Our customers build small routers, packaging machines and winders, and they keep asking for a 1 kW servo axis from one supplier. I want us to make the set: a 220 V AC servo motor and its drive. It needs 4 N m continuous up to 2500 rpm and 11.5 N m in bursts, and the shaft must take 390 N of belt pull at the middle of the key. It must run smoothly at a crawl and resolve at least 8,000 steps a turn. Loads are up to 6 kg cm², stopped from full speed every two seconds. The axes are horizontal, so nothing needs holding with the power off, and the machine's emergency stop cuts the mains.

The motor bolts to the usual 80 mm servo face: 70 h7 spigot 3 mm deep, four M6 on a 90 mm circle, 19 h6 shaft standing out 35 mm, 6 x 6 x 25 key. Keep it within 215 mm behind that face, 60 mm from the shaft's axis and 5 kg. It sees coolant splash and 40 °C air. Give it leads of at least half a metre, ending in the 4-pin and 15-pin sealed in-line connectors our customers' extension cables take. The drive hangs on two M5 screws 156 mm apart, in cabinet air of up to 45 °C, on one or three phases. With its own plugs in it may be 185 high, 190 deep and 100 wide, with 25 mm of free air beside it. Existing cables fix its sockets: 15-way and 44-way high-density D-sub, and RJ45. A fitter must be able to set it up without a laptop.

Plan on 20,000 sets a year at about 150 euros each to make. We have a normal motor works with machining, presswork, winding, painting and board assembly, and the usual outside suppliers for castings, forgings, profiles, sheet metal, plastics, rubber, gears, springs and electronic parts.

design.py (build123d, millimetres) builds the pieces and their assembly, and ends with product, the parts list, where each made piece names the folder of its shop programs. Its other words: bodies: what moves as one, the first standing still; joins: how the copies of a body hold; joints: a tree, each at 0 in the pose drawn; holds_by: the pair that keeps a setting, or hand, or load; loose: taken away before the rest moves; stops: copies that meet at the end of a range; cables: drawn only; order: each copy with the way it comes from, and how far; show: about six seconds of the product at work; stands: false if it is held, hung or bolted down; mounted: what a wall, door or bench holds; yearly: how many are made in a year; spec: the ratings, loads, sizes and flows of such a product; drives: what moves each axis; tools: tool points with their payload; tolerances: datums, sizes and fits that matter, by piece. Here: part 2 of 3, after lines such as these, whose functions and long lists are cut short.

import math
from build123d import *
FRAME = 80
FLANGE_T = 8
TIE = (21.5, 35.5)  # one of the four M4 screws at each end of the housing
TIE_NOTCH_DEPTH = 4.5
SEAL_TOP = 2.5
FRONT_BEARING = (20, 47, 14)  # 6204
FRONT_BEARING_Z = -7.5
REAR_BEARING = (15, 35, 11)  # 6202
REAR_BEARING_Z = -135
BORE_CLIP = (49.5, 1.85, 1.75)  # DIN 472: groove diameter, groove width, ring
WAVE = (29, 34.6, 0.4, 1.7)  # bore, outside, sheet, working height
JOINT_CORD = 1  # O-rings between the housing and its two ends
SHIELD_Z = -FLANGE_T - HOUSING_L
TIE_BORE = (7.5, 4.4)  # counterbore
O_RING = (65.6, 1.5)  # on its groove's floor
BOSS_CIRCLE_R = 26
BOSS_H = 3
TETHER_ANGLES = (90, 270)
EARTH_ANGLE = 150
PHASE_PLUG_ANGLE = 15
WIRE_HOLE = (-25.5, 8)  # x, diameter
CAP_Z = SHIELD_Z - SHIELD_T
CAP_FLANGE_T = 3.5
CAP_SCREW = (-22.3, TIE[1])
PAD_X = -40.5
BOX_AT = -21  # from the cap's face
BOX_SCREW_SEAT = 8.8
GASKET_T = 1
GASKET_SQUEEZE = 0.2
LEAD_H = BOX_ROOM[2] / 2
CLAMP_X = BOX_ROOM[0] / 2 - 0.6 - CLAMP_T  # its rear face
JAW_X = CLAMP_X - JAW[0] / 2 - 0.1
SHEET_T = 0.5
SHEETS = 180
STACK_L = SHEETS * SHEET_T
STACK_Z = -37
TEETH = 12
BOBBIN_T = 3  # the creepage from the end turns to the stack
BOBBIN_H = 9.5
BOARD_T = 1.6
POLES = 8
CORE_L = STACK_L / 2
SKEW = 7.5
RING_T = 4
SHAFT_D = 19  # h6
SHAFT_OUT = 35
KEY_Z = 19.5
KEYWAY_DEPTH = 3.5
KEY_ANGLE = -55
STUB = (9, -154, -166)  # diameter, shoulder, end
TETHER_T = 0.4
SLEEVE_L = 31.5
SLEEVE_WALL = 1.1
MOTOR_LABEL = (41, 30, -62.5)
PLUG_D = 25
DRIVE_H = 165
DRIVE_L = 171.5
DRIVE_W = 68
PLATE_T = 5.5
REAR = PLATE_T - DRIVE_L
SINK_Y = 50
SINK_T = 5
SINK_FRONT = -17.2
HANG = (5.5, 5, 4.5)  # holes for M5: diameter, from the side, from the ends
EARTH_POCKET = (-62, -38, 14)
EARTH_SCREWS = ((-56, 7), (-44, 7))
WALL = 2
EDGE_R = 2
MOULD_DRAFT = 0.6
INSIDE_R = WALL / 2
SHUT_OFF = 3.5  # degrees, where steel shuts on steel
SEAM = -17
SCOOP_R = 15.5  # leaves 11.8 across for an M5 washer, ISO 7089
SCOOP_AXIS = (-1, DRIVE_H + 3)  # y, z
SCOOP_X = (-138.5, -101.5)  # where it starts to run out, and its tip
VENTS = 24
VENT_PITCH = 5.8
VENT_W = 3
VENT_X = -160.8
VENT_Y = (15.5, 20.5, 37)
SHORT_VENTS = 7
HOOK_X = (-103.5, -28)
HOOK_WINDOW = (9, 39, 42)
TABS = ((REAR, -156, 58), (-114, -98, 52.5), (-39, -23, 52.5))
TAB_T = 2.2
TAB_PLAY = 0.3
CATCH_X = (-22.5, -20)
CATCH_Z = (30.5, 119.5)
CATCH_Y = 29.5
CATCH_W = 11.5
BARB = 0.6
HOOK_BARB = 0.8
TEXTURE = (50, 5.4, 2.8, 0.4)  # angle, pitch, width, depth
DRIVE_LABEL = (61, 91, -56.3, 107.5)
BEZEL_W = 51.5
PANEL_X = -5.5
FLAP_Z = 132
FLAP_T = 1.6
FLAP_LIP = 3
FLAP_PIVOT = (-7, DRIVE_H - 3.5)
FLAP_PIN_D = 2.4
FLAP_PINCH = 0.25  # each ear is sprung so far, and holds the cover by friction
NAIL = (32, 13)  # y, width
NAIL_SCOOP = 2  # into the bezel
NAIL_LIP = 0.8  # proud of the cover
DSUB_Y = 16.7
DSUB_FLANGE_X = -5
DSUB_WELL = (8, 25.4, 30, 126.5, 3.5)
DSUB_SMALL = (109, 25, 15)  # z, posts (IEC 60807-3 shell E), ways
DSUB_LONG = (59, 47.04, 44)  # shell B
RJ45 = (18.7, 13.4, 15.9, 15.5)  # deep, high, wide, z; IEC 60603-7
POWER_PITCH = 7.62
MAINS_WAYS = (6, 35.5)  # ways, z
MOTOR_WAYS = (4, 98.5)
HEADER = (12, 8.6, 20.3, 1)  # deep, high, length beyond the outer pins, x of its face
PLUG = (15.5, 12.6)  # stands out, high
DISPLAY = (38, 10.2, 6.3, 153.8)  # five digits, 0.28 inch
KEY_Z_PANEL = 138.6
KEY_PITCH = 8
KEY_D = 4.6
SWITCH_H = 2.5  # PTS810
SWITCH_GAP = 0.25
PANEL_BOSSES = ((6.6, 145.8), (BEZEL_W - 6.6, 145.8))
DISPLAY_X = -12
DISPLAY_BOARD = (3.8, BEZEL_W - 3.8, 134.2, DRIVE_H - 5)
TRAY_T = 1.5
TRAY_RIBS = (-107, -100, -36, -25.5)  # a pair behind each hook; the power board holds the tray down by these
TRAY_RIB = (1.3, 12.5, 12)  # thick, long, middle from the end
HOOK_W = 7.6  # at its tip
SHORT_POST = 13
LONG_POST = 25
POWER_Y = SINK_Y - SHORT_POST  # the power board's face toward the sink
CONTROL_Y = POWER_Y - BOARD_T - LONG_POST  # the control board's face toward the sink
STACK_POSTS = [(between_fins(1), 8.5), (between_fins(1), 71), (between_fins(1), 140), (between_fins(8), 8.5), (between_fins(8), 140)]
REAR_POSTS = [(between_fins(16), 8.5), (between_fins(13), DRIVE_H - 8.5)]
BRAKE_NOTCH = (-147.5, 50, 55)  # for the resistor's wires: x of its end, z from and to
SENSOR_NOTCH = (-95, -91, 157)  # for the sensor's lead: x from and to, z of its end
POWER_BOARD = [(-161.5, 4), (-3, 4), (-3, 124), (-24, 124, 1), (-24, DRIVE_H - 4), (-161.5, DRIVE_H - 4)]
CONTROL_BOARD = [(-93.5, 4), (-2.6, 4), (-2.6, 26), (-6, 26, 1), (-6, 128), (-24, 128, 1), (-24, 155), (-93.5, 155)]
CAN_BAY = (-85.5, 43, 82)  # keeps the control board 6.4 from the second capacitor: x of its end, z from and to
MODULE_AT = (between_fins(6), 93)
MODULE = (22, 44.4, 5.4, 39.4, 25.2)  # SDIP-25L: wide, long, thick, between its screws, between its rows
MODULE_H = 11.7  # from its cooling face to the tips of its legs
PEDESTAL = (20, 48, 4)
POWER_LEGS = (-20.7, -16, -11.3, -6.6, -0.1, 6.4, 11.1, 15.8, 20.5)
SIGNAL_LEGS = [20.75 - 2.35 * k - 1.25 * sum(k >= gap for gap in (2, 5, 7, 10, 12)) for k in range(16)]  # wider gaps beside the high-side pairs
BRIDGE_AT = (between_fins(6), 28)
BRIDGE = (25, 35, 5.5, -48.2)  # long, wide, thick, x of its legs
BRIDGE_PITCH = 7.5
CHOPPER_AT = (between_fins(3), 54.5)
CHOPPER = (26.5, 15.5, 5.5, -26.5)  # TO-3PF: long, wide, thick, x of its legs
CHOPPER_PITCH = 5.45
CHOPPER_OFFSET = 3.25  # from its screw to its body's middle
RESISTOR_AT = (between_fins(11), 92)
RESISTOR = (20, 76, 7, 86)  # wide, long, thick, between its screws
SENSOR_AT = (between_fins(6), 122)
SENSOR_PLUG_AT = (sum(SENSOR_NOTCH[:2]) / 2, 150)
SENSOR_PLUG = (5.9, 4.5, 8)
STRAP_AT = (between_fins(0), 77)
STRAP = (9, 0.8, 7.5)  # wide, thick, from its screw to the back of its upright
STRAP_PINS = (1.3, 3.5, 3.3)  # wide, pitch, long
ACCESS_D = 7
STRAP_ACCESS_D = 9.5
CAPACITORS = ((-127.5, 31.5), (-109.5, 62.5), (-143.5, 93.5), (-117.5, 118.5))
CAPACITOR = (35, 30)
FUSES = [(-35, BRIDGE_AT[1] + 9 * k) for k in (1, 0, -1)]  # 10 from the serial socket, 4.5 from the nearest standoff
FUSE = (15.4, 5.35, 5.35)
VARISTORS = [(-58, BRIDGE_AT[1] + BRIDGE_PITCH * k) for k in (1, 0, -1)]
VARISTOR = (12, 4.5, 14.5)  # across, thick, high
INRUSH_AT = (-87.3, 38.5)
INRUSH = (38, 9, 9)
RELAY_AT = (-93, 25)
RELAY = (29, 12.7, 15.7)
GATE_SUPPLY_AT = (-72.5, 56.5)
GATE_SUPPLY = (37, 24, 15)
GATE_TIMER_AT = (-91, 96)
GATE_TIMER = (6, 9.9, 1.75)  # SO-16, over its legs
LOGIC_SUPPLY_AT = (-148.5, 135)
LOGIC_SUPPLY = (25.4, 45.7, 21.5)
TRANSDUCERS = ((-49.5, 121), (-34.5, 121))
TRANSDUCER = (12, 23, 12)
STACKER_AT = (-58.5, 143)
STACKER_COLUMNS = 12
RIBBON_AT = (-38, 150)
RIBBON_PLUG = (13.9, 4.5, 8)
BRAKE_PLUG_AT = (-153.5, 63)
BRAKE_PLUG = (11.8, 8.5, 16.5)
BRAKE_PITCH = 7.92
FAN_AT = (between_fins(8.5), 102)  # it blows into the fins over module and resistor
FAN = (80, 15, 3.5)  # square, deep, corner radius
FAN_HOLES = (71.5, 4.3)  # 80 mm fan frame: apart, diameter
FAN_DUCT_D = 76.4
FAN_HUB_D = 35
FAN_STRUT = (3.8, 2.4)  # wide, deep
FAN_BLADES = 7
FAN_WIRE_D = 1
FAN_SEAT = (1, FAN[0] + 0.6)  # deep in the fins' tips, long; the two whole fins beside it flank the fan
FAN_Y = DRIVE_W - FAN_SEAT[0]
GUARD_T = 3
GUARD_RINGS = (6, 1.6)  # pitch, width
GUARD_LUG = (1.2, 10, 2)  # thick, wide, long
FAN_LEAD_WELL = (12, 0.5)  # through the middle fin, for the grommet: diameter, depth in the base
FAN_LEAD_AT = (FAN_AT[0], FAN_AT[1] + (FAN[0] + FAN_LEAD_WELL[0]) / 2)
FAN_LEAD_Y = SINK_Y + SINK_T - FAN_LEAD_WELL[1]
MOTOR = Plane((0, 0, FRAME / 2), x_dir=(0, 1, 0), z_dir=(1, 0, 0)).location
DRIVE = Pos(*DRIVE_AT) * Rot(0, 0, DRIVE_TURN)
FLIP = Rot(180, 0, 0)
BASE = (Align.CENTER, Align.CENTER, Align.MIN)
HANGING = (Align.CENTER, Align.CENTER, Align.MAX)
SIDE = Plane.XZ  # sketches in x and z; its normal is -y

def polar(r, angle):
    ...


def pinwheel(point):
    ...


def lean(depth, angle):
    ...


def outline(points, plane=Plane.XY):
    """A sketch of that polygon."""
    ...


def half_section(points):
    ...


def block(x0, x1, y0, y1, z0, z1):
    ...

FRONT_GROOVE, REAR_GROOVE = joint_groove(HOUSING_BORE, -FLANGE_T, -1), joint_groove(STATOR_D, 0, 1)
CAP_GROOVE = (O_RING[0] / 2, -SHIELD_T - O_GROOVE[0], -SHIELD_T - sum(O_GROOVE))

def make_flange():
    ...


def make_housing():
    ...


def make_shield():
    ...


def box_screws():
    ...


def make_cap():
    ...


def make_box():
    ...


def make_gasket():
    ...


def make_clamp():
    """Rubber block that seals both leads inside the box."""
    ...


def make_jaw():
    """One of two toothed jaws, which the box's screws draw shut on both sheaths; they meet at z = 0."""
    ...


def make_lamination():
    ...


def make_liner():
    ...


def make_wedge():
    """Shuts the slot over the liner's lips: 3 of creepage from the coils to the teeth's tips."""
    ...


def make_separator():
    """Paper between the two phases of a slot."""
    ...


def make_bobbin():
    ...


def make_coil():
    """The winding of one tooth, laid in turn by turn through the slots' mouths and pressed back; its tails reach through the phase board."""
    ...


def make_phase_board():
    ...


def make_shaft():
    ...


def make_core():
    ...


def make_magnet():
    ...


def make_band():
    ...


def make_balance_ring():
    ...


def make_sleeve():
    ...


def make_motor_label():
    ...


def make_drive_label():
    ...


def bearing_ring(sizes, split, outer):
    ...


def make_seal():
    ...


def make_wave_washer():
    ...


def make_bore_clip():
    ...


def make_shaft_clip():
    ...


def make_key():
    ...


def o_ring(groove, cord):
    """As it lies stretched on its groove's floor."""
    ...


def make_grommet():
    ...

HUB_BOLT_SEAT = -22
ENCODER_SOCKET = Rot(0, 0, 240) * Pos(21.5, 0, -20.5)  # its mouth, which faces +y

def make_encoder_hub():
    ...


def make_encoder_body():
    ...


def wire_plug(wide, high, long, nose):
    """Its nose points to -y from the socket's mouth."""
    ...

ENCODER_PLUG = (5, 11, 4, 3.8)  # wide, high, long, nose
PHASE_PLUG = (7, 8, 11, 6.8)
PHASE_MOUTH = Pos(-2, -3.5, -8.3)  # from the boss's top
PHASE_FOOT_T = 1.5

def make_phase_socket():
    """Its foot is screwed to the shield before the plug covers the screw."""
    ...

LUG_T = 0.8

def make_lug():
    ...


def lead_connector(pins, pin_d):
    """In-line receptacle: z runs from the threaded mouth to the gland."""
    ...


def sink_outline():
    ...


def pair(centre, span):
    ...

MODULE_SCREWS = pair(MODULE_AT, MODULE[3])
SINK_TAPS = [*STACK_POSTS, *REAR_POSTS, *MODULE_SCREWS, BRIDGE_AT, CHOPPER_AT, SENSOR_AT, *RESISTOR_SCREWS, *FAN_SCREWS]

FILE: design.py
EARTH_TAPS = [*EARTH_SCREWS, STRAP_AT]  # their seats are masked from the anodising
HANG_HOLES = [(HANG[1], HANG[2]), (HANG[1], DRIVE_H - HANG[2])]
NOTCH_DEPTH = WALL + TAB_PLAY
NOTCH_R = 2.5


def notches():
    """Where the shell's tabs lie in each end of the sink: x0, x1, y."""
    return [(max(x0 - TAB_PLAY, REAR - TAB_PLAY), x1 + TAB_PLAY, y + TAB_PLAY) for x0, x1, y in TABS]


def make_sink():
    with BuildPart() as sink:
        extrude(outline(sink_outline()), amount=DRIVE_H)
        for z in (0, DRIVE_H - NOTCH_DEPTH):
            for x0, x1, y in notches():
                extrude(outline([(x0, SINK_Y - 6, NOTCH_R), (x1, SINK_Y - 6, NOTCH_R), (x1, y, NOTCH_R), (x0, y, NOTCH_R)], Plane.XY.offset(z)), amount=NOTCH_DEPTH, mode=Mode.SUBTRACT)
        add(block(*EARTH_POCKET[:2], SINK_Y + SINK_T, DRIVE_W, 0, EARTH_POCKET[2]), mode=Mode.SUBTRACT)
        with BuildSketch(SIDE.offset(-DRIVE_W)):
            with Locations(FAN_AT):
                Rectangle(FAN[0], FAN_SEAT[1])
        extrude(amount=FAN_SEAT[0], mode=Mode.SUBTRACT)
        with Locations(SIDE.offset(-FAN_LEAD_Y).location * Pos(*FAN_LEAD_AT)):
            Cylinder(FAN_LEAD_WELL[0] / 2, DRIVE_W - FAN_LEAD_Y, align=HANGING, mode=Mode.SUBTRACT)
            Hole(WIRE_HOLE[1] / 2)
        with BuildSketch(SIDE.offset(-SINK_Y)):
            with Locations(*SINK_TAPS):
                Circle(1.5)
            with Locations(*EARTH_TAPS):
                Circle(2)
        extrude(amount=-SINK_T - 1, mode=Mode.SUBTRACT)
        with BuildSketch(Plane.YZ.offset(REAR)):
            with Locations(*HANG_HOLES):
                Circle(HANG[0] / 2)
        extrude(amount=-PLATE_T, mode=Mode.SUBTRACT)
    return sink.part


MIDDLE = Plane.XY.offset(DRIVE_H / 2)
SHELL_REAR = REAR + 0.1
SHELL_ROOF = WALL + lean(SINK_Y - WALL, MOULD_DRAFT)  # the top wall where it meets the side


def scoop(grow):
    """The hollow in which the upper mounting screw bears on the sink's plate, and its driver reaches it."""
    r, (bend, tip) = SCOOP_R + grow, SCOOP_X
    with BuildPart() as hollow:
        with BuildSketch(Plane((0, *SCOOP_AXIS))):
            with BuildLine():
                Polyline((tip + grow, 0), (REAR - 5, 0), (REAR - 5, r), (bend, r))
                EllipticalCenterArc((bend, 0), tip + grow - bend, r, start_angle=0, arc_size=90)
            make_face()
        revolve(axis=Axis((0, *SCOOP_AXIS), (1, 0, 0)), revolution_arc=-120)
    return hollow.part


def shell_room(reach=12):
    """The inside of the shell, drawn on past its open side and front."""
    wall, mouth = WALL - lean(reach, MOULD_DRAFT), SINK_Y + reach
    with BuildPart() as room:
        extrude(outline([(SHELL_REAR + SHELL_ROOF, WALL), (SEAM + reach, WALL), (SEAM + reach, mouth), (SHELL_REAR + wall, mouth)]), amount=DRIVE_H)
        extrude(outline([(WALL, SHELL_ROOF), (mouth, wall), (mouth, DRIVE_H - wall), (WALL, DRIVE_H - SHELL_ROOF)], Plane.YZ), amount=DRIVE_L, both=True, mode=Mode.INTERSECT)
        add([scoop(WALL), scoop(WALL).mirror(MIDDLE)], mode=Mode.SUBTRACT)
        fillet([e for e in room.edges() if e.center().X < SEAM and e.center().Y < SINK_Y], INSIDE_R)
    return room.part


def texture():
    """Diagonal grooves on the side, round the label's field and clear of the scoops."""
    angle, pitch, width, _ = TEXTURE
    x0, x1, edge, (w, h, x, z) = SHELL_REAR + 3.5, CATCH_X[0] - 2, 3.5, DRIVE_LABEL
    top = [(x0, DRIVE_H - 14.5), (-129.5, DRIVE_H - 14.5), (-113.5, DRIVE_H - 10.5), (-102.5, DRIVE_H - edge), (x1, DRIVE_H - edge)]
    field = [(x1, z + h / 2 + 2.5), (x - w / 2 - 2.5, z + h / 2 + 2.5), (x - w / 2 - 2.5, z - h / 2 - 2.5), (x1, z - h / 2 - 2.5)]
    with BuildSketch(SIDE) as grooves:
        with Locations(Location((-85, DRIVE_H / 2), angle)):
            with GridLocations(1, pitch, 1, 39):
                Rectangle(260, width)
        add(outline(top + field + [(u, DRIVE_H - v) for u, v in reversed(top)]), mode=Mode.INTERSECT)
    return [f for f in grooves.sketch.faces() if f.area > 6]


def make_shell():
    with BuildPart() as shell:
        extrude(outline([(0, 0, EDGE_R), (SINK_Y, 0), (SINK_Y, DRIVE_H), (0, DRIVE_H, EDGE_R)], Plane.YZ.offset(SHELL_REAR)), amount=SEAM - SHELL_REAR)
        for z in (0, DRIVE_H - TAB_T):  # tabs that lie in the sink's notches
            for x0, x1, y in TABS:
                x0 = max(x0, SHELL_REAR)
                extrude(outline([(x0, SINK_Y - 1), (x1, SINK_Y - 1), (x1, y, 2.3), (x0, y, 2.3)], Plane.XY.offset(z)), amount=TAB_T)
        add(block(SHELL_REAR - 1, SHELL_REAR + 0.6, SINK_Y - 0.6, SINK_Y + 1, NOTCH_DEPTH, DRIVE_H - NOTCH_DEPTH), mode=Mode.SUBTRACT)  # clears the sink's root radius
        # vents and catch windows
        with BuildSketch(Plane.XY, Plane.XY.offset(DRIVE_H - 2 * WALL)):
            for k in range(VENTS):
                y0 = VENT_Y[1] if k < SHORT_VENTS else VENT_Y[0]
                with Locations((VENT_X + k * VENT_PITCH, (y0 + VENT_Y[2]) / 2)):
                    RectangleRounded(VENT_W, VENT_Y[2] - y0, 0.5)
            with Locations(*[(x, sum(HOOK_WINDOW[1:]) / 2) for x in HOOK_X]):
                Rectangle(HOOK_WINDOW[0], HOOK_WINDOW[2] - HOOK_WINDOW[1])
            with Locations((sum(CATCH_X) / 2, CATCH_Y)):
                Rectangle(CATCH_X[1] - CATCH_X[0], CATCH_W + 0.4)
        extrude(amount=2 * WALL, mode=Mode.SUBTRACT)
        for z in CATCH_Z:
            add(block(*CATCH_X, 0, 2 * WALL, z - CATCH_W / 2 - 0.5, z + CATCH_W / 2 + 0.5), mode=Mode.SUBTRACT)
        extrude(texture(), amount=TEXTURE[3], dir=(0, 1, 0), mode=Mode.SUBTRACT)
        add(shell_room(), mode=Mode.SUBTRACT)
        add([scoop(0), scoop(0).mirror(MIDDLE)], mode=Mode.SUBTRACT)
    return shell.part


TRAY_EDGE = SHELL_ROOF + 0.1
HOOK_CATCH = HOOK_WINDOW[2] - 0.1


def hook_outline():
    """An upper hook of the tray as (y, z)."""
    root, z = SINK_Y - TRAY_T, DRIVE_H - TRAY_EDGE
    tip = DRIVE_H - WALL + HOOK_BARB
    return [(root, z), (HOOK_CATCH, z + 0.2), (HOOK_CATCH, tip), (HOOK_CATCH - 0.5, tip - 0.02), (HOOK_WINDOW[1] + 0.2, z - 0.1), (HOOK_WINDOW[1] + 0.2, z - 0.9), (root, z - 1.3)]


def hook_flanks(x):
    """A hook's width as (x, y), drawn on past its root; the mould's halves shut along these flanks."""
    tip, root = HOOK_WINDOW[1], SINK_Y + 1
    half = HOOK_W / 2 + lean(root - tip, SHUT_OFF)
    return [(x - half, root), (x - HOOK_W / 2, tip), (x + HOOK_W / 2, tip), (x + half, root)]


def make_tray():
    """Insulates the power board from the sink, and holds the shell."""
    with BuildPart() as tray:
        with BuildSketch(SIDE.offset(-SINK_Y)):
            add(outline([(REAR + 3, TRAY_EDGE, 2), (SINK_FRONT - 1, TRAY_EDGE, 2), (SINK_FRONT - 1, DRIVE_H - TRAY_EDGE, 2), (REAR + 3, DRIVE_H - TRAY_EDGE, 2)]))
            with Locations(MODULE_AT):
                RectangleRounded(PEDESTAL[0] + 0.6, PEDESTAL[1] + 0.8, 0.5, mode=Mode.SUBTRACT)  # locates the pedestal
            with Locations((SENSOR_AT[0], SENSOR_AT[1] + 7)):
                RectangleRounded(8, 28, 1, mode=Mode.SUBTRACT)
            with Locations((CHOPPER_AT[0] + CHOPPER_OFFSET, CHOPPER_AT[1])):
                RectangleRounded(CHOPPER[0] + 2, CHOPPER[1] + 3, 1, mode=Mode.SUBTRACT)
            with Locations(STRAP_AT):
                RectangleRounded(STRAP[0] + 3, 2 * STRAP[2] + 2, 1, mode=Mode.SUBTRACT)
            with Locations((BRIDGE_AT[0] + 6, BRIDGE_AT[1])):
                RectangleRounded(BRIDGE[0] + 2, BRIDGE[1] + 2, 1, mode=Mode.SUBTRACT)
            with Locations(RESISTOR_AT):
                RectangleRounded(RESISTOR[0] + 10, RESISTOR[3] + 14, 2, mode=Mode.SUBTRACT)
            with Locations(*STACK_POSTS, *REAR_POSTS, FAN_LEAD_AT):
                Circle(3.4, mode=Mode.SUBTRACT)
        extrude(amount=TRAY_T)
        with BuildSketch(SIDE.offset(TRAY_T - SINK_Y)):
            with Locations(*[(x, z) for x in TRAY_RIBS for z in (TRAY_RIB[2], DRIVE_H - TRAY_RIB[2])]):
                Rectangle(*TRAY_RIB[:2])
        extrude(amount=SHORT_POST - TRAY_T - 0.1, taper=MOULD_DRAFT)
        for x in HOOK_X:
            with BuildPart(mode=Mode.PRIVATE) as hook:
                extrude(outline(hook_outline(), Plane.YZ.offset(x)), amount=5, both=True)
                extrude(outline(hook_flanks(x)), amount=DRIVE_H, mode=Mode.INTERSECT)
            add([hook.part, hook.part.mirror(MIDDLE)])
        floor = SINK_Y - TRAY_T  # ribs and hooks are rounded where they stand on it
        roots = tray.faces().filter_by_position(Axis.Y, 0, floor - 1).edges().filter_by_position(Axis.Y, floor - 0.01, floor + 0.01)
        fillet(roots.filter_by_position(Axis.Z, TRAY_EDGE + 1, DRIVE_H - TRAY_EDGE - 1), TRAY_T / 2)
    return tray.part


def header_length(ways):
    return (ways - 1) * POWER_PITCH + HEADER[2]


def front_wall(y0, y1, z0, z1, x, depth, taper):
    """A drafted block that runs back from x."""
    with BuildPart() as body:
        with BuildSketch(Plane.YZ.offset(x)):
            with Locations(((y0 + y1) / 2, (z0 + z1) / 2)):
                Rectangle(y1 - y0, z1 - z0)
        extrude(amount=-depth, taper=taper)
    return body.part


def tongues():
    """The bezel's four catches, each as a solid with its rib."""
    back, catch, reach = CATCH_X[0] - 0.8, CATCH_X[1] - 0.1, WALL + 0.1
    with BuildPart() as catches:
        for z in CATCH_Z:
            line = [(-WALL, 1), (SEAM, 1), (SEAM, reach), (catch, reach), (catch, WALL - BARB), (catch - 0.5, WALL - BARB), (CATCH_X[0], reach), (back, reach + 0.3), (back, reach + 1.2), (-WALL, reach + 1.5)]
            with BuildPart(mode=Mode.PRIVATE) as side:
                extrude(outline(line, Plane.XY.offset(z)), amount=CATCH_W, both=True)
                add(front_wall(-1, 9, z - CATCH_W / 2 - 0.3, z + CATCH_W / 2 + 0.3, -WALL, 25, 1), mode=Mode.INTERSECT)
            add(side.part)
        for end, way, start in ((0, 1, -WALL), (DRIVE_H, -1, PANEL_X - WALL)):
            inside = WALL + lean(SINK_Y - CATCH_Y, MOULD_DRAFT)
            line = [(start, 1), (SEAM, 1), (SEAM, inside + 0.2), (catch, inside + 0.2), (catch, inside - BARB), (catch - 0.5, inside - BARB), (CATCH_X[0], inside + 0.2), (back, inside + 0.5), (back, inside + 1.4), (start, inside + 1.7)]
            with BuildPart(mode=Mode.PRIVATE) as top:
                extrude(outline([(x, end + way * z) for x, z in line], SIDE.offset(-CATCH_Y)), amount=CATCH_W, both=True)
                add(front_wall(CATCH_Y - CATCH_W / 2 - 0.3, CATCH_Y + CATCH_W / 2 + 0.3, -2, DRIVE_H + 2, -WALL, 25, 1), mode=Mode.INTERSECT)
            add(top.part)
    return catches.part


EAR_POCKET = (-12, DRIVE_H - 9.5, FLAP_T - FLAP_PINCH)  # rear, bottom, depth


def bezel_room(reach=0.0):
    """The inside of the bezel, without its catches; reach draws it on past the rim."""
    y0, y1, z0, z1, depth = DSUB_WELL
    with BuildPart() as room:
        add(front_wall(WALL + 0.2, BEZEL_W - WALL - 0.2, WALL + 0.2, DRIVE_H - WALL - 0.2, -WALL, reach - SEAM - WALL, -MOULD_DRAFT))
        add(front_wall(-2, BEZEL_W + 2, FLAP_Z - WALL, DRIVE_H + 2, 0, WALL - PANEL_X, 2), mode=Mode.SUBTRACT)
        add(front_wall(y0 - 1.8, y1 + 1.8, z0 - 1.8, z1 + 4.5, 0, depth + WALL, 2), mode=Mode.SUBTRACT)
        floors = [f for f in room.faces().filter_by(Plane.YZ) if round(f.center().X + WALL, 2) in (0, PANEL_X)]
        uprights = [e for e in room.edges() if e.bounding_box().min.X < SEAM + 0.01 < e.bounding_box().max.X]
        fillet([e for f in floors for e in f.edges()] + uprights, INSIDE_R)
        add(front_wall(NAIL[0] - NAIL[1] / 2, NAIL[0] + NAIL[1] / 2, FLAP_Z - NAIL_SCOOP - WALL, FLAP_Z, 0, NAIL_SCOOP + 1.2, 2), mode=Mode.SUBTRACT)  # behind the nail scoop
        for y in (0, BEZEL_W):  # behind the cover's ears
            add(front_wall(y - 3.6, y + 3.6, EAR_POCKET[1] - 1.6, DRIVE_H + 2, 0, -DISPLAY_X - 0.2, 1), mode=Mode.SUBTRACT)
        with Locations(*[Plane.YZ.offset(DISPLAY_X).location * Pos(y, z) for y, z in PANEL_BOSSES]):
            Cone(2.3, 2.45, PANEL_X - DISPLAY_X, align=BASE, mode=Mode.SUBTRACT)
            Cylinder(0.85, PANEL_X - DISPLAY_X - 1, align=BASE)
    return room.part


def nail_lens(reach):
    """A lens on the seam under the cover, 5 high on the front face; its crest lies at x = reach."""
    y, width = NAIL
    r = (reach**2 + 2.5**2) / (2 * reach)
    with BuildPart() as lens:
        with BuildSketch(Plane.XY.offset(FLAP_Z)):
            with BuildLine():
                ThreePointArc((0, y - width / 2), (reach, y), (0, y + width / 2))
                Polyline((0, y + width / 2), (reach - r, y + width / 2), (reach - r, y - width / 2), (0, y - width / 2))
            make_face()
        revolve(axis=Axis((reach - r, 0, FLAP_Z), (0, 1, 0)))
    return lens.part


def key_places():
    return [(BEZEL_W / 2 + (k - 2) * KEY_PITCH, KEY_Z_PANEL) for k in range(5)]


LAMP_AT = (BEZEL_W / 2, 145.8)


def make_bezel():
    y0, y1, z0, z1, depth = DSUB_WELL
    with BuildPart() as bezel:
        add(block(SEAM + 0.1, 0, 0, BEZEL_W, 0, DRIVE_H))
        fillet(bezel.edges().filter_by(Axis.X).group_by(Axis.Y)[0], EDGE_R)
        chamfer(bezel.faces().sort_by(Axis.X)[-1].edges(), 0.8)
        extrude(outline([(PANEL_X, FLAP_Z + 0.1), (1, FLAP_Z - 0.1), (1, DRIVE_H + 1), (PANEL_X, DRIVE_H + 1)], SIDE), amount=-BEZEL_W, mode=Mode.SUBTRACT)  # the panel lies back under the cover
        for y, way in ((0, 1), (BEZEL_W, -1)):  # pockets and pins for the cover's ears
            add(block(EAR_POCKET[0] + 1.2, 0, y, y + way * EAR_POCKET[2], EAR_POCKET[1], DRIVE_H), mode=Mode.SUBTRACT)
            with Locations(Plane((FLAP_PIVOT[0], y + way * EAR_POCKET[2], FLAP_PIVOT[1]), z_dir=(0, -way, 0))):
                Cone(FLAP_PIN_D / 2, FLAP_PIN_D / 2 - 0.05, 0.9, align=BASE)
        add(bezel_room(1), mode=Mode.SUBTRACT)
        add(tongues())
        add(front_wall(y0, y1, z0, z1, 0, depth, 2), mode=Mode.SUBTRACT)
        add(nail_lens(-NAIL_SCOOP), mode=Mode.SUBTRACT)
        with BuildSketch(Plane.YZ):
            for z, posts, _ in (DSUB_SMALL, DSUB_LONG):
                with Locations((DSUB_Y, z)):
                    Rectangle(13.4, posts + 7.2)
            with Locations((CONTROL_Y + RJ45[1] / 2, RJ45[3])):
                Rectangle(RJ45[1] + 0.6, RJ45[2] + 0.6)
            for ways, z in (MAINS_WAYS, MOTOR_WAYS):
                with Locations((POWER_Y + HEADER[1] / 2, z)):
                    Rectangle(HEADER[1] + 0.8, header_length(ways) + 0.8)
            with Locations((BEZEL_W / 2, DISPLAY[3])):
                Rectangle(DISPLAY[0] + 0.6, DISPLAY[1] + 0.6)
            with Locations(*key_places()):
                Circle(KEY_D / 2 + 0.25)
            with Locations(LAMP_AT):
                Circle(1.2)
        extrude(amount=PANEL_X - WALL, mode=Mode.SUBTRACT)
        for z in CATCH_Z:  # slits beside the catches
            for side in (-1, 1):
                add(block(SEAM, SEAM + 2, 0, WALL + 0.3, z + side * (CATCH_W / 2 + 0.3), z + side * (CATCH_W / 2 + 1.4)), mode=Mode.SUBTRACT)
        for z, way in ((0, 1), (DRIVE_H, -1)):
            for side in (-1, 1):
                add(block(SEAM, SEAM + 2, CATCH_Y + side * (CATCH_W / 2 + 0.3), CATCH_Y + side * (CATCH_W / 2 + 1.4), z, z + way * (WALL + 0.3)), mode=Mode.SUBTRACT)
    return bezel.part


def flap_room():
    with BuildPart() as room:
        add(front_wall(FLAP_T, BEZEL_W - FLAP_T, FLAP_Z - 5, DRIVE_H - FLAP_T, -FLAP_T, FLAP_LIP - FLAP_T, 0))
        add(front_wall(FLAP_T, BEZEL_W - FLAP_T, FLAP_Z - 5, DRIVE_H + 5, -FLAP_LIP, 12, -MOULD_DRAFT))
    return room.part


def make_flap():
    (x, z), cheek = FLAP_PIVOT, PANEL_X + 0.3
    with BuildPart() as flap:
        extrude(outline([(0, FLAP_Z + 0.3), (0, DRIVE_H, 1), (-FLAP_LIP, DRIVE_H), (-FLAP_LIP, z + 2.8), (x - 2.8, z + 2.8, 2.6), (x - 2.8, z - 2.8, 2.6), (cheek, z - 2.8), (cheek, FLAP_Z + 0.3)], SIDE), amount=-BEZEL_W)
        add(flap_room(), mode=Mode.SUBTRACT)
        add(nail_lens(NAIL_LIP) & block(-FLAP_T / 2, 2 * NAIL_LIP, 0, BEZEL_W, FLAP_Z + 0.3, DRIVE_H))
        with BuildSketch(SIDE):
            with Locations(FLAP_PIVOT):
                Circle(FLAP_PIN_D / 2 + 0.1)
        extrude(amount=-BEZEL_W, mode=Mode.SUBTRACT)
    return flap.part


KEYPAD_H = PANEL_X - WALL - DISPLAY_X


def make_keypad():
    """Five keys on a mat that stands over the switches."""
    with BuildPart() as keypad:
        with BuildSketch():
            RectangleRounded(5 * KEY_PITCH + 2, 8, 1)
        extrude(amount=KEYPAD_H, taper=1)
        with BuildSketch():
            RectangleRounded(5 * KEY_PITCH - 0.4, 5.6, 0.5)
        extrude(amount=KEYPAD_H - 1, taper=1, mode=Mode.SUBTRACT)
        with Locations((0, 0, KEYPAD_H)):
            with GridLocations(KEY_PITCH, 0, 5, 1):
                Cone(KEY_D / 2, KEY_D / 2 - 0.15, WALL + 1.5, align=BASE)
                Cone(1, 1.2, KEYPAD_H - SWITCH_H - SWITCH_GAP, align=HANGING)
    return keypad.part


def make_pedestal():
    """Lifts the module until its legs pass through the board."""
    with BuildPart() as pedestal:
        Box(*PEDESTAL, align=BASE)
        with Locations(*pair((0, 0), MODULE[3])):
            Hole(1.7)
    return pedestal.part


STRAP_SHOULDER = SHORT_POST - 0.3
STRAP_HOLE_D = 4.5


def make_strap():
    """Takes the earth from the board, where it is soldered, to a screw of its own in the sink."""
    (wide, t, back), (pin, pitch, long) = STRAP, STRAP_PINS
    with BuildPart() as strap:
        extrude(outline([(wide / 2, 0), (wide / 2, t), (t - back, t, t), (t - back, STRAP_SHOULDER), (-back, STRAP_SHOULDER), (-back, 0, 2 * t)], Plane.YZ), amount=wide / 2, both=True)
        with Locations((0, t / 2 - back, STRAP_SHOULDER)):
            with GridLocations(pitch, 0, 3, 1):
                Box(pin, t, long, align=BASE)
        Hole(STRAP_HOLE_D / 2)
    return strap.part


# ================================================================ Drive: boards


def about(centre, *offsets):
    return [(centre[0] + x, centre[1] + z) for x, z in offsets]


CHOPPER_LEGS = [(CHOPPER[3], CHOPPER_AT[1] + k * CHOPPER_PITCH) for k in (-1, 0, 1)]
STRAP_LEGS = about(STRAP_AT, *[(k * STRAP_PINS[1], STRAP[1] / 2 - STRAP[2]) for k in (-1, 0, 1)])

# plated holes for the legs and thick leads, by diameter
LEAD_HOLES = {
    2: [place for can in CAPACITORS for place in about(can, (-5, 0), (5, 0))],
    1.8: STRAP_LEGS,
    1.7: about(BRAKE_PLUG_AT, (-BRAKE_PITCH / 2, 0), (BRAKE_PITCH / 2, 0)),
    1.5: [*about(MODULE_AT, *[(MODULE[4] / 2, z) for z in POWER_LEGS]), *about(LOGIC_SUPPLY_AT, (-1.5, -19.25), (9.3, -19.25), (9.3, 19.25), (1.3, 19.25)),
          *[place for body in TRANSDUCERS for place in about(body, *[(x, -0.1 - 3.1 * k) for x in (-4.9, 4.9) for k in range(3)])],
          *CHOPPER_LEGS],
    1.4: [(BRIDGE[3], BRIDGE_AT[1] + k * BRIDGE_PITCH) for k in range(-2, 3)],
    1.1: about(MODULE_AT, *[(-MODULE[4] / 2, z) for z in SIGNAL_LEGS]),
}


def rear_notch(edge, notch):
    """The corners of a notch in a board's rear edge, from the top down."""
    end, z0, z1 = notch
    return [(edge, z1), (end, z1, 1), (end, z0, 1), (edge, z0)]


def make_power_board():
    """x and y are the drive's x and z; the parts' side faces the control board."""
    (x0, x1, end), (rear, top) = SENSOR_NOTCH, POWER_BOARD[-1]
    with BuildPart() as board:
        extrude(outline([*POWER_BOARD[:-1], (x1, top), (x1, end, 1), (x0, end, 1), (x0, top), (rear, top), *rear_notch(rear, BRAKE_NOTCH)]), amount=BOARD_T)
        with Locations(*STACK_POSTS, *REAR_POSTS):
            Hole(1.6)
        with Locations(*MODULE_SCREWS, BRIDGE_AT, CHOPPER_AT):
            Hole(ACCESS_D / 2)
        with Locations(STRAP_AT):
            Hole(STRAP_ACCESS_D / 2)
        for d, places in LEAD_HOLES.items():
            with Locations(*places):
                Hole(d / 2)
    return board.part


DSUB_X = DSUB_FLANGE_X - 10.89  # the middle row of pins

SOCKET_PEGS = [*pair((DSUB_X, DSUB_SMALL[0]), DSUB_SMALL[1]), *pair((DSUB_X, DSUB_LONG[0]), DSUB_LONG[1]), *pair((-8.15, RJ45[3]), 11.43)]
SHIELD_LEGS = pair((-5.1, RJ45[3]), 15.55)


def make_control_board():
    """x and y are the drive's x and -z; the parts' side faces the power board."""
    with BuildPart() as board:
        extrude(outline([(x, -z, *r) for x, z, *r in CONTROL_BOARD + rear_notch(CONTROL_BOARD[0][0], CAN_BAY)]), amount=BOARD_T)
        with Locations(*[(x, -z) for x, z in STACK_POSTS + SOCKET_PEGS]):
            Hole(1.6)
        with Locations(*[(x, -z) for x, z in SHIELD_LEGS]):
            Hole(0.8)
    return board.part


def display_outline():
    y0, y1, z0, z1 = DISPLAY_BOARD
    return [(y0, z0), (y1, z0), (y1, z1), (y0, z1)]


def make_display_board():
    """x and y are the drive's y and z."""
    with BuildPart() as board:
        extrude(outline(display_outline()), amount=BOARD_T)
        with Locations(*PANEL_BOSSES):
            Hole(1.2)
    return board.part


# ================================================================ Drive: bought parts


def dsub(posts):
    """Right-angle high-density socket: z is the way it faces, from the flange's back; y runs along it, x up from the board."""
    long = posts - 8.7
    shell = lambda less: [(3.95 - less, less - long / 2, 2.4 - less), (3.95 - less, long / 2 - less, 2.4 - less), (less - 3.95, long / 2 - 1.4 - less, 2.4 - less), (less - 3.95, less + 1.4 - long / 2, 2.4 - less)]
    with BuildPart() as socket:
        add(block(CONTROL_Y - DSUB_Y, 6.2, -long / 2 - 1, long / 2 + 1, -15, 0))
        add(block(CONTROL_Y - DSUB_Y, -3.5, -posts / 2 - 2.9, posts / 2 + 2.9, -14, 0))
        with BuildSketch():
            RectangleRounded(12.5, posts + 5.9, 1)
        extrude(amount=0.8)
        extrude(outline(shell(0)), amount=6.6)
        with BuildSketch():
            with Locations(*pair((0, 0), posts)):
                RegularPolygon(2.4, 6, major_radius=False, rotation=30)
        extrude(amount=6.6)
        with Locations((0, -posts / 2, 6.6), (0, posts / 2, 6.6)):
            Cylinder(1.2, 5, align=HANGING, mode=Mode.SUBTRACT)  # 4-40 UNC
        extrude(outline(shell(0.5), Plane.XY.offset(6.6)), amount=-0.5, mode=Mode.SUBTRACT)
    return socket.part


def dsub_insert(posts, ways):
    long, per_row = posts - 9.8, (ways + 1) // 3
    with BuildPart() as insert:
        extrude(outline([(3.4, -long / 2, 1.9), (3.4, long / 2, 1.9), (-3.4, long / 2 - 1.4, 1.9), (-3.4, 1.4 - long / 2, 1.9)], Plane.XY.offset(6.1)), amount=0.6)
        for x, count, shift in ((2, per_row, -0.57), (0, per_row, 0.57), (-2, ways - 2 * per_row, -0.57 * (ways % 3 == 0))):
            with Locations((x, shift)):
                with GridLocations(0, 2.29, 1, count):
                    Hole(0.5)
    return insert.part


def make_rj45():
    """Its mouth is at z = 0, x is up from the board."""
    deep, high, wide, _ = RJ45
    with BuildPart() as jack:
        add(block(0, high, -wide / 2, wide / 2, -deep, 0))
        for x0, x1, half in ((4.4, 11.3, 5.95), (2.8, 4.4, 3.1), (1.3, 2.8, 2)):
            add(block(x0, x1, -half, half, -14, 0), mode=Mode.SUBTRACT)
        with Locations((10.9, 0, -8)):
            with GridLocations(0, 1.02, 1, 8):
                Box(0.8, 0.45, 9)
    return jack.part


def header(ways):
    """Its mouth is at z = 0, x is up from the board."""
    deep, high, length = HEADER[0], HEADER[1], header_length(ways)
    with BuildPart() as body:
        add(block(0, high, -length / 2, length / 2, -deep, 0))
        add(block(1, high - 1, 6 - length / 2, length / 2 - 6, -8.5, 0), mode=Mode.SUBTRACT)
    return body.part


def power_plug(ways):
    high, length, (out, top) = HEADER[1], header_length(ways), PLUG
    body_l = length - 11.4
    with BuildPart() as plug:
        add(block(0.98, high - 0.98, 6 - length / 2, length / 2 - 6, -8.3, 0))
        extrude(outline([(0.8, 0), (high, 0), (high, 4.5), (top, 6), (top, out - 1, 1), (2.2, out), (0.8, out - 1)], SIDE), amount=body_l / 2, both=True)
        for side in (-1, 1):  # screw flanges
            add(block(1.2, 6.8, side * body_l / 2, side * (length / 2 - 0.4), 0, out - 4.5))
            with Locations((4, side * (length / 2 - 3), out - 4.5)):
                Cylinder(1.9, 2.5, align=HANGING, mode=Mode.SUBTRACT)
            with Locations((4, side * (length / 2 - 3), out - 5.5)):  # slotted locking screw
                Cylinder(1.6, 1.5, align=HANGING)
                Box(3.3, 0.6, 0.8, align=HANGING, mode=Mode.SUBTRACT)
        with Locations(*[Plane.YZ.offset(0.8).location * Pos((k - (ways - 1) / 2) * POWER_PITCH, out - 3.5) for k in range(ways)]):
            Cylinder(0.4, 1, align=BASE, mode=Mode.SUBTRACT)  # probe holes
        with BuildSketch(Plane.XY.offset(out + 0.5)):
            with Locations((top / 2, 0)):
                with GridLocations(0, POWER_PITCH, 1, ways):
                    Rectangle(6.4, 4.2)
        extrude(amount=-7, taper=7, mode=Mode.SUBTRACT)  # wire entries
        with Locations(*[Plane.YZ.offset(top).location * Pos((k - (ways - 1) / 2) * POWER_PITCH, out - 5.5) for k in range(ways)]):
            Cylinder(2, 2.5, align=HANGING, mode=Mode.SUBTRACT)  # clamping screws
    return plug.part


LEG_H = SHORT_POST + BOARD_T + 1  # from the sink to the cropped tips


def make_module():
    """It lies on the pedestal at z = 0."""
    wide, long, thick, screws, rows = MODULE
    with BuildPart() as module:
        Box(wide, long, thick, align=BASE)
        with Locations((0, -screws / 2), (0, screws / 2)):
            Hole(1.6)
        for side, legs, width in ((-1, SIGNAL_LEGS, 0.7), (1, POWER_LEGS, 1.2)):
            with Locations(*[(side * (rows + wide) / 4, z, 3) for z in legs]):
                Box((rows - wide) / 2 + 0.5, width, 0.5, align=BASE)
            with Locations(*[(side * rows / 2, z, 3) for z in legs]):
                Box(0.5, width, MODULE_H - 3, align=BASE)
    return module.part


def flat_device(sizes, place, offset, legs):
    """It lies on the sink at z = 0, about its screw; its legs are bent up through the board."""
    long, wide, thick, legs_x = sizes
    reach = legs_x - place[0]
    with BuildPart() as device:
        with Locations((offset, 0)):
            Box(long, wide, thick, align=BASE)
        Hole(1.6)
        for y in legs:
            add([block(long / 2, reach + 0.35, y - 0.5, y + 0.5, 3, 3.7), block(reach - 0.35, reach + 0.35, y - 0.5, y + 0.5, 3, LEG_H)])
    return device.part


def make_bridge():
    return flat_device(BRIDGE, BRIDGE_AT, 6, [k * BRIDGE_PITCH for k in range(-2, 3)])


def make_chopper():
    return flat_device(CHOPPER, CHOPPER_AT, CHOPPER_OFFSET, [k * CHOPPER_PITCH for k in (-1, 0, 1)])


def make_varistor():
    d, thick, high = VARISTOR
    with BuildPart() as varistor:
        with Locations((0, 0, high - d / 2)):
            Cylinder(d / 2, thick, rotation=(90, 0, 0))
        fillet(varistor.edges().filter_by(GeomType.CIRCLE), 1)
        with Locations((-3.75, 0.9), (3.75, -0.9)):
            Cylinder(1.1, high - d / 2, align=BASE)  # legs with their solder
    return varistor.part


RESISTOR_FOOT = 2


def make_resistor():
    wide, long, thick, screws = RESISTOR
    with BuildPart() as resistor:
        Box(wide, long, thick, align=BASE)
        chamfer(resistor.edges().filter_by(Axis.Y).group_by(Axis.Z)[-1], 1.5)
        Box(wide, screws + 9, RESISTOR_FOOT, align=BASE)
        with Locations((0, -screws / 2), (0, screws / 2)):
            Hole(1.7)
    return resistor.part


def fan_plate(hole):
    with BuildSketch() as sketch:
        RectangleRounded(FAN[0], FAN[0], FAN[2])
        Circle(FAN_DUCT_D / 2, mode=Mode.SUBTRACT)
        with GridLocations(FAN_HOLES[0], FAN_HOLES[0], 2, 2):
            Circle(hole / 2, mode=Mode.SUBTRACT)
    return sketch.sketch


def make_fan_frame():
    """Its corners are solid. The air leaves at z = 0, and the leads lie in the strut at -y."""
    (size, deep, _), (wide, high) = FAN, FAN_STRUT
    with BuildPart() as frame:
        extrude(fan_plate(FAN_HOLES[1]), amount=deep)
        Cylinder(FAN_HUB_D / 2, high, align=BASE)
        for angle in (0, 90):
            Box(size, wide, high, rotation=(0, 0, angle), align=BASE)
        add(block(-FAN_WIRE_D - 0.2, FAN_WIRE_D + 0.2, -size / 2, -FAN_HUB_D / 2, 0, FAN_WIRE_D + 0.4), mode=Mode.SUBTRACT)
    return frame.part


def make_fan_rotor():
    low, high, tip = FAN_STRUT[1] + 0.4, FAN[1] - 0.5, FAN_DUCT_D / 2 - 1
    with BuildPart() as blade:
        for r, pitch in ((FAN_HUB_D / 2 - 2, 48), (tip + 2, 28)):
            c, s = polar(1, pitch)
            half = 0.44 * (high - low) / s
            with BuildSketch(Plane((r, 0, (low + high) / 2), (0, c, s), (1, 0, 0))):
                with BuildLine():
                    ThreePointArc((-half, 0), (0, 0.14 * half + 1), (half, 0))
                    ThreePointArc((half, 0), (0, 0.14 * half), (-half, 0))
                make_face()
        loft()
        Cylinder(tip, high, align=BASE, mode=Mode.INTERSECT)
    with BuildPart() as rotor:
        revolve(half_section([(0, low), (FAN_HUB_D / 2, low), (FAN_HUB_D / 2, high, 1.4), (0, high)]), Axis.Z)
        with PolarLocations(0, FAN_BLADES):
            add(blade.part)
    return rotor.part


def make_fan_guard():
    """It lies on the fan's inlet at z = 0; a lug reaches over each side of the frame."""
    (pitch, width), (thick, wide, long) = GUARD_RINGS, GUARD_LUG
    with BuildPart() as guard:
        extrude(fan_plate(3.4), amount=GUARD_T)
        with BuildSketch(Plane.XY.offset(GUARD_T)):
            for r in range(int(FAN_DUCT_D / 2) - pitch, pitch, -pitch):
                Circle(r + width)
                Circle(r, mode=Mode.SUBTRACT)
            for angle in (45, 135):
                Rectangle(FAN[0], width, rotation=angle)
        extrude(amount=-width)
        with PolarLocations(FAN[0] / 2, 4):
            add([block(0, thick + 0.2, -wide / 2, wide / 2, 0, GUARD_T), block(0.2, thick + 0.2, -wide / 2, wide / 2, -long, 0)])
    return guard.part


def make_capacitor():
    with BuildPart() as can:
        r, h = CAPACITOR[0] / 2, CAPACITOR[1]
        revolve(half_section([(0, 0), (r, 0, 1), (r, 2.5), (r - 0.7, 3.5), (r, 4.5), (r, h, 1), (r - 3, h), (r - 3, h - 0.3), (0, h - 0.3)]), Axis.Z)
    return can.part


def case(sizes):
    with BuildPart() as body:
        Box(*sizes, align=BASE)
        chamfer(body.faces().sort_by(Axis.Z)[-1].edges(), 0.5)
    return body.part


STACKER_SOCKET_H = 8.5


def make_stacker():
    with BuildPart() as pins:
        for z in (0, LONG_POST - STACKER_SOCKET_H - 2.5):
            with Locations((0, 0, z)):
                Box(2.54 * STACKER_COLUMNS, 5.08, 2.5, align=BASE)
        with GridLocations(2.54, 2.54, STACKER_COLUMNS, 2):
            Box(0.64, 0.64, LONG_POST - 2.5, align=BASE)
    return pins.part


def make_stacker_socket():
    with BuildPart() as socket:
        Box(2.54 * STACKER_COLUMNS + 0.5, 5.08, STACKER_SOCKET_H, align=BASE)
        with Locations((0, 0, 2)):
            with GridLocations(2.54, 2.54, STACKER_COLUMNS, 2):
                Box(0.8, 0.8, STACKER_SOCKET_H, align=BASE, mode=Mode.SUBTRACT)
    return socket.part


def make_display():
    wide, high, thick, _ = DISPLAY
    with BuildPart() as display:
        Box(wide, high, thick, align=BASE)
        with BuildSketch(Plane.XY.offset(thick)):
            for k in range(5):
                x = (k - 2) * wide / 5
                with Locations((x, -3.3), (x, 0), (x, 3.3)):
                    Rectangle(2.8, 0.6)
                with Locations(*[(x + u, v) for u in (-1.9, 1.9) for v in (-1.65, 1.65)]):
                    Rectangle(0.6, 2.6)
        extrude(amount=-0.1, mode=Mode.SUBTRACT)
    return display.part


POST_FLATS = 5.5
POST_THREAD = 6
POST_UNDERCUT = 0.75


def post(length, stud):
    with BuildPart() as standoff:
        Cylinder(0.59 * POST_FLATS, length, align=BASE)
        chamfer(standoff.edges().filter_by(GeomType.CIRCLE), 0.08 * POST_FLATS)
        with BuildSketch():
            RegularPolygon(POST_FLATS / 2, 6, major_radius=False, rotation=30)
        extrude(amount=length, mode=Mode.INTERSECT)
        with Locations((0, 0, length)):
            Cylinder(1.5, POST_THREAD, align=HANGING, mode=Mode.SUBTRACT)
        Cylinder(1.175, POST_UNDERCUT, align=HANGING)
        with Locations((0, 0, -POST_UNDERCUT)):
            Cylinder(1.5, stud - POST_UNDERCUT, align=HANGING)
        chamfer(standoff.edges().group_by(Axis.Z)[0], 0.3)
    return standoff.part


def cap_screw(d, length):
    head, key = {3: (5.5, 2.5), 4: (7, 3)}[d]
    with BuildPart() as screw:
        revolve(half_section([(0, -length), (0.38 * d, -length), (d / 2, 0.12 * d - length), (d / 2, 0), (head / 2, 0), (head / 2, 0.9 * d), (0.45 * head, d), (0, d)]), Axis.Z)
        with BuildSketch(Plane.XY.offset(d)):
            RegularPolygon(key / 2, 6, major_radius=False)
        extrude(amount=-0.55 * d, mode=Mode.SUBTRACT)
    return screw.part


def pan_screw(d, length, tip=0.38):
    head, high = {2.2: (4.2, 1.8), 3: (5.6, 2.4), 4: (8, 3.1)}[d]
    with BuildPart() as screw:
        revolve(half_section([(0, -length), (tip * d, -length), (d / 2, (0.5 - tip) * 2 * d - length), (d / 2, 0), (head / 2, 0), (head / 2, high, 0.55 * high), (0, high)]), Axis.Z)
        with Locations((0, 0, high)):
            for angle in (0, 90):
                Box(0.5 * head, 0.2 * d, 0.55 * high, rotation=(0, 0, angle), align=HANGING, mode=Mode.SUBTRACT)
    return screw.part


PLAIN_WASHER = (4.3, 9, 0.8)  # ISO 7089
SPRING_WASHERS = {3: (3.2, 7, 0.5), 4: (4.3, 9, 0.5)}  # DIN 137, pressed flat


def washer(bore, outside, thick):
    with BuildPart() as ring:
        Cylinder(outside / 2, thick, align=BASE)
        Hole(bore / 2)
    return ring.part


# ================================================================ Places

ROTOR = MOTOR * Rot(0, 0, KEY_ANGLE)
CAP = MOTOR * Pos(0, 0, CAP_Z)
PAD = CAP * Plane((PAD_X, 0, BOX_AT), x_dir=(0, 0, 1), z_dir=(-1, 0, 0)).location
BOX_PLACE = PAD * Pos(0, 0, GASKET_T - GASKET_SQUEEZE)
STACK_END = STACK_Z - STACK_L
LUG_PLACE = CAP * Pos(*polar(BOSS_CIRCLE_R, EARTH_ANGLE), -BOSS_H) * Rot(0, 0, EARTH_ANGLE - 115) * FLIP
PHASE_PLACE = CAP * Rot(0, 0, PHASE_PLUG_ANGLE) * Pos(BOSS_CIRCLE_R, 0, -BOSS_H)
ENCODER_MOUTH = MOTOR * Pos(0, 0, STUB[1]) * ENCODER_SOCKET
SLOT_PLACES = [MOTOR * Pos(0, 0, STACK_END - BOBBIN_T) * Rot(0, 0, (k + 0.5) * 360 / TEETH) for k in range(TEETH)]
POWER_CONNECTOR = Plane((-183, -62, PLUG_D / 2), x_dir=(0, 0, 1), z_dir=(*polar(1, 5), 0)).location
ENCODER_CONNECTOR = Plane((-140, -84, PLUG_D / 2), x_dir=(0, 0, 1), z_dir=(*polar(1, 8), 0)).location


def on_side(x, z, y):
    """Standing on a face that looks toward the label; its x and y are the drive's x and z."""
    return DRIVE * Plane((x, y, z), x_dir=(1, 0, 0), z_dir=(0, -1, 0)).location


def on_back(x, z, y):
    return on_side(x, z, y) * FLIP


def on_front(y, z, x):
    return DRIVE * Plane.YZ.offset(x).location * Pos(y, z)


POWER_TOP = POWER_Y - BOARD_T
FAN_PLACE = on_back(*FAN_AT, FAN_Y)
GUARD_TOP = FAN_Y + FAN[1] + GUARD_T

if __name__ == "__main__":
    lamination, liner, coil, bobbin, magnet, core, ring = make_lamination(), make_liner(), make_coil(), make_bobbin(), make_magnet(), make_core(), make_balance_ring()
    tie_screw, box_screw, cap_bolt, short_screw, device_screw = cap_screw(4, 14), cap_screw(3, 14), cap_screw(4, 10), pan_screw(3, 6), pan_screw(3, 10)
    short_post, long_post, capacitor, panel_screw, earth_screw = post(SHORT_POST, SINK_T), post(LONG_POST, POST_THREAD), make_capacitor(), pan_screw(2.2, 6.5, 0.1), pan_screw(4, 6)
    wedge, separator, jaw, fuse, varistor, module_screw, fan_screw = make_wedge(), make_separator(), make_jaw(), case(FUSE), make_varistor(), pan_screw(3, 16), pan_screw(3, 35)
    cores = [ROTOR * Pos(0, 0, STACK_Z - (k + 1) * CORE_L) * Rot(0, 0, k * SKEW) for k in range(2)]
    front_bearing, rear_bearing = MOTOR * Pos(0, 0, FRONT_BEARING_Z - FRONT_BEARING[2]), MOTOR * Pos(0, 0, REAR_BEARING_Z - REAR_BEARING[2])
    assembly = Compound(children=[
        MOTOR * Pos(0, 0, -FLANGE_T) * make_housing(),  # Housing-1
        MOTOR * make_flange(),  # Front flange-1
        MOTOR * Pos(0, 0, SHIELD_Z) * make_shield(),  # Rear shield-1
        CAP * make_cap(),  # Encoder cap-1
        PAD * make_gasket(),  # Box gasket-1
        BOX_PLACE * make_box(),  # Cable box-1
        BOX_PLACE * Plane.YZ.offset(CLAMP_X).location * make_clamp(),  # Lead clamp-1
        *[BOX_PLACE * Pos(JAW_X, 0, LEAD_H) * side * jaw for side in (Pos(), FLIP)],  # Lead jaw
        *[MOTOR * Pos(0, 0, STACK_Z - (k + 1) * SHEET_T) * lamination for k in range(SHEETS)],  # Stator lamination
        *[place * liner for place in SLOT_PLACES],  # Slot liner
        *[place * wedge for place in SLOT_PLACES],  # Slot wedge
        *[place * separator for place in SLOT_PLACES],  # Phase separator
        *[MOTOR * place * bobbin for place in (Pos(0, 0, STACK_Z), Pos(0, 0, STACK_END) * FLIP)],  # Bobbin ring
        *[MOTOR * Pos(0, 0, STACK_Z - STACK_L / 2) * Rot(0, 0, k * 360 / TEETH) * coil for k in range(TEETH)],  # Stator coil
        MOTOR * Pos(0, 0, STACK_END - BOBBIN_H) * FLIP * make_phase_board(),  # Phase board-1
        ROTOR * make_shaft(),  # Shaft-1
        *[place * core for place in cores],  # Rotor core
        *[place * Rot(0, 0, k * 360 / POLES) * magnet for place in cores for k in range(POLES)],  # Rotor magnet
        ROTOR * Pos(0, 0, STACK_END) * make_band(),  # Magnet band-1
        *[ROTOR * Pos(0, 0, z) * ring for z in (STACK_Z, STACK_END - RING_T)],  # Balance ring
        ROTOR * Plane((SHAFT_D / 2 - KEYWAY_DEPTH, 0, KEY_Z), x_dir=(0, 0, 1), z_dir=(1, 0, 0)).location * make_key(),  # Key-1
        ROTOR * Pos(0, 0, SHAFT_OUT + SLEEVE_WALL - SLEEVE_L) * make_sleeve(),  # Shipping sleeve-1
        front_bearing * bearing_ring(FRONT_BEARING, 28.6, False),  # Front bearing inner ring-1
        front_bearing * bearing_ring(FRONT_BEARING, 28.6, True),  # Front bearing outer ring-1
        rear_bearing * bearing_ring(REAR_BEARING, 21.4, False),  # Rear bearing inner ring-1
        rear_bearing * bearing_ring(REAR_BEARING, 21.4, True),  # Rear bearing outer ring-1
        front_bearing * Pos(0, 0, -BORE_CLIP[2]) * make_bore_clip(),  # Bore circlip-1
        ROTOR * Pos(0, 0, FRONT_BEARING_Z) * make_shaft_clip(),  # Shaft circlip-1
        rear_bearing * Pos(0, 0, -WAVE[3]) * make_wave_washer(),  # Wave washer-1
        MOTOR * Pos(0, 0, SEAL_TOP) * FLIP * make_seal(),  # Shaft seal-1
        MOTOR * Pos(0, 0, sum(FRONT_GROOVE[1:]) / 2) * o_ring(FRONT_GROOVE, JOINT_CORD),  # Flange O-ring-1
        MOTOR * Pos(0, 0, SHIELD_Z + sum(REAR_GROOVE[1:]) / 2) * o_ring(REAR_GROOVE, JOINT_CORD),  # Shield O-ring-1
        MOTOR * Pos(0, 0, SHIELD_Z + sum(CAP_GROOVE[1:]) / 2) * o_ring(CAP_GROOVE, O_RING[1]),  # Cap O-ring-1
        CAP * Pos(WIRE_HOLE[0], 0, 0) * make_grommet(),  # Wire grommet-1
        MOTOR * Pos(0, 0, STUB[1]) * make_encoder_body(),  # Encoder body-1
        ROTOR * Pos(0, 0, STUB[1]) * make_encoder_hub(),  # Encoder hub-1
        ROTOR * Pos(0, 0, STUB[1] + HUB_BOLT_SEAT) * FLIP * cap_screw(3, 16),  # Encoder bolt-1
        *[CAP * Pos(*polar(BOSS_CIRCLE_R, a), -BOSS_H - TETHER_T) * FLIP * short_screw for a in TETHER_ANGLES],  # Tether screw
        ENCODER_MOUTH * wire_plug(*ENCODER_PLUG),  # Encoder plug-1
        PHASE_PLACE * make_phase_socket(),  # Phase socket-1
        PHASE_PLACE * Pos(0, 0, -PHASE_FOOT_T) * FLIP * short_screw,  # Socket screw-1
        PHASE_PLACE * PHASE_MOUTH * wire_plug(*PHASE_PLUG),  # Phase plug-1
        LUG_PLACE * make_lug(),  # Earth lug-1
        LUG_PLACE * Pos(0, 0, LUG_T) * washer(*SPRING_WASHERS[3]),  # Lug spring washer-1
        LUG_PLACE * Pos(0, 0, LUG_T + SPRING_WASHERS[3][2]) * short_screw,  # Lug screw-1
        *[MOTOR * Pos(x, y, -TIE_NOTCH_DEPTH) * tie_screw for x, y in pinwheel(TIE)],  # Flange screw
        *[CAP * Pos(x, y, TIE_BORE[1]) * FLIP * tie_screw for x, y in pinwheel(TIE)],  # Shield screw
        *[CAP * Pos(x, y, -CAP_FLANGE_T) * FLIP * cap_bolt for x, y in pinwheel(CAP_SCREW)],  # Cap screw
        *[BOX_PLACE * Pos(x, y, BOX_SCREW_SEAT) * box_screw for x, y in box_screws()],  # Box screw
        Plane((MOTOR_LABEL[2], -FRAME / 2, FRAME / 2), x_dir=(1, 0, 0), z_dir=(0, -1, 0)).location * make_motor_label(),  # Motor label-1
        POWER_CONNECTOR * lead_connector([(4.5, 4)], 2),  # Power connector-1
        ENCODER_CONNECTOR * lead_connector([(6.2, 10), (2.8, 5)], 1),  # Encoder connector-1
        DRIVE * make_sink(),  # Heat sink-1
        DRIVE * make_tray(),  # Insulating tray-1
        DRIVE * make_shell(),  # Shell-1
        DRIVE * make_bezel(),  # Bezel-1
        DRIVE * make_flap(),  # Panel cover-1
        on_side(*DRIVE_LABEL[2:], 0) * make_drive_label(),  # Drive label-1
        *[on_side(x, z, SINK_Y) * short_post for x, z in STACK_POSTS + REAR_POSTS],  # Short standoff
        *[on_side(x, z, POWER_TOP) * long_post for x, z in STACK_POSTS],  # Long standoff
        on_side(0, 0, POWER_Y) * make_power_board(),  # Power board-1
        on_side(*MODULE_AT, SINK_Y) * make_pedestal(),  # Module pedestal-1
        on_side(*MODULE_AT, SINK_Y - PEDESTAL[2]) * make_module(),  # Power module-1
        on_side(*CHOPPER_AT, SINK_Y) * make_chopper(),  # Brake transistor-1
        on_side(*SENSOR_AT, SINK_Y) * Rot(0, 0, 90) * make_lug(),  # Sink sensor-1
        on_side(*SENSOR_AT, SINK_Y - LUG_T) * short_screw,  # Sensor screw-1
        on_side(*SENSOR_PLUG_AT, POWER_TOP) * case(SENSOR_PLUG),  # Sensor connector-1
        on_side(*STRAP_AT, SINK_Y) * make_strap(),  # Earth strap-1
        on_side(*STRAP_AT, SINK_Y - STRAP[1]) * washer(*SPRING_WASHERS[4]),  # Strap spring washer-1
        on_side(*STRAP_AT, SINK_Y - STRAP[1] - SPRING_WASHERS[4][2]) * earth_screw,  # Strap screw-1
        *[on_side(x, z, POWER_TOP) * fuse for x, z in FUSES],  # Line fuse
        *[on_side(x, z, POWER_TOP) * varistor for x, z in VARISTORS],  # Varistor
        on_side(*INRUSH_AT, POWER_TOP) * case(INRUSH),  # Inrush resistor-1
        on_side(*BRIDGE_AT, SINK_Y) * make_bridge(),  # Rectifier-1
        on_side(*RESISTOR_AT, SINK_Y) * make_resistor(),  # Braking resistor-1
        *[on_side(x, z, POWER_TOP) * capacitor for x, z in CAPACITORS],  # Bus capacitor
        on_side(*RELAY_AT, POWER_TOP) * case(RELAY),  # Inrush relay-1
        on_side(*GATE_SUPPLY_AT, POWER_TOP) * case(GATE_SUPPLY),  # Gate supply-1
        on_side(*GATE_TIMER_AT, POWER_TOP) * case(GATE_TIMER),  # Gate timer-1
        on_side(*LOGIC_SUPPLY_AT, POWER_TOP) * case(LOGIC_SUPPLY),  # Logic supply-1
        *[on_side(x, z, POWER_TOP) * case(TRANSDUCER) for x, z in TRANSDUCERS],  # Current transducer
        on_side(*STACKER_AT, POWER_TOP) * make_stacker(),  # Stacking header-1
        on_side(*BRAKE_PLUG_AT, POWER_TOP) * case(BRAKE_PLUG),  # Resistor connector-1
        on_front(POWER_Y, MAINS_WAYS[1], HEADER[3]) * header(MAINS_WAYS[0]),  # Mains header-1
        on_front(POWER_Y, MOTOR_WAYS[1], HEADER[3]) * header(MOTOR_WAYS[0]),  # Motor header-1
        on_front(POWER_Y, MAINS_WAYS[1], HEADER[3]) * power_plug(MAINS_WAYS[0]),  # Mains plug-1
        on_front(POWER_Y, MOTOR_WAYS[1], HEADER[3]) * power_plug(MOTOR_WAYS[0]),  # Motor plug-1
        on_back(0, 0, CONTROL_Y - BOARD_T) * make_control_board(),  # Control board-1
        on_back(*STACKER_AT, CONTROL_Y) * make_stacker_socket(),  # Stacking socket-1
        on_back(*RIBBON_AT, CONTROL_Y) * case(RIBBON_PLUG),  # Ribbon connector-1
        on_front(DSUB_Y, DSUB_SMALL[0], DSUB_FLANGE_X) * dsub(DSUB_SMALL[1]),  # Encoder socket-1
        on_front(DSUB_Y, DSUB_SMALL[0], DSUB_FLANGE_X) * dsub_insert(*DSUB_SMALL[1:]),  # Encoder socket insert-1
        on_front(DSUB_Y, DSUB_LONG[0], DSUB_FLANGE_X) * dsub(DSUB_LONG[1]),  # Command socket-1
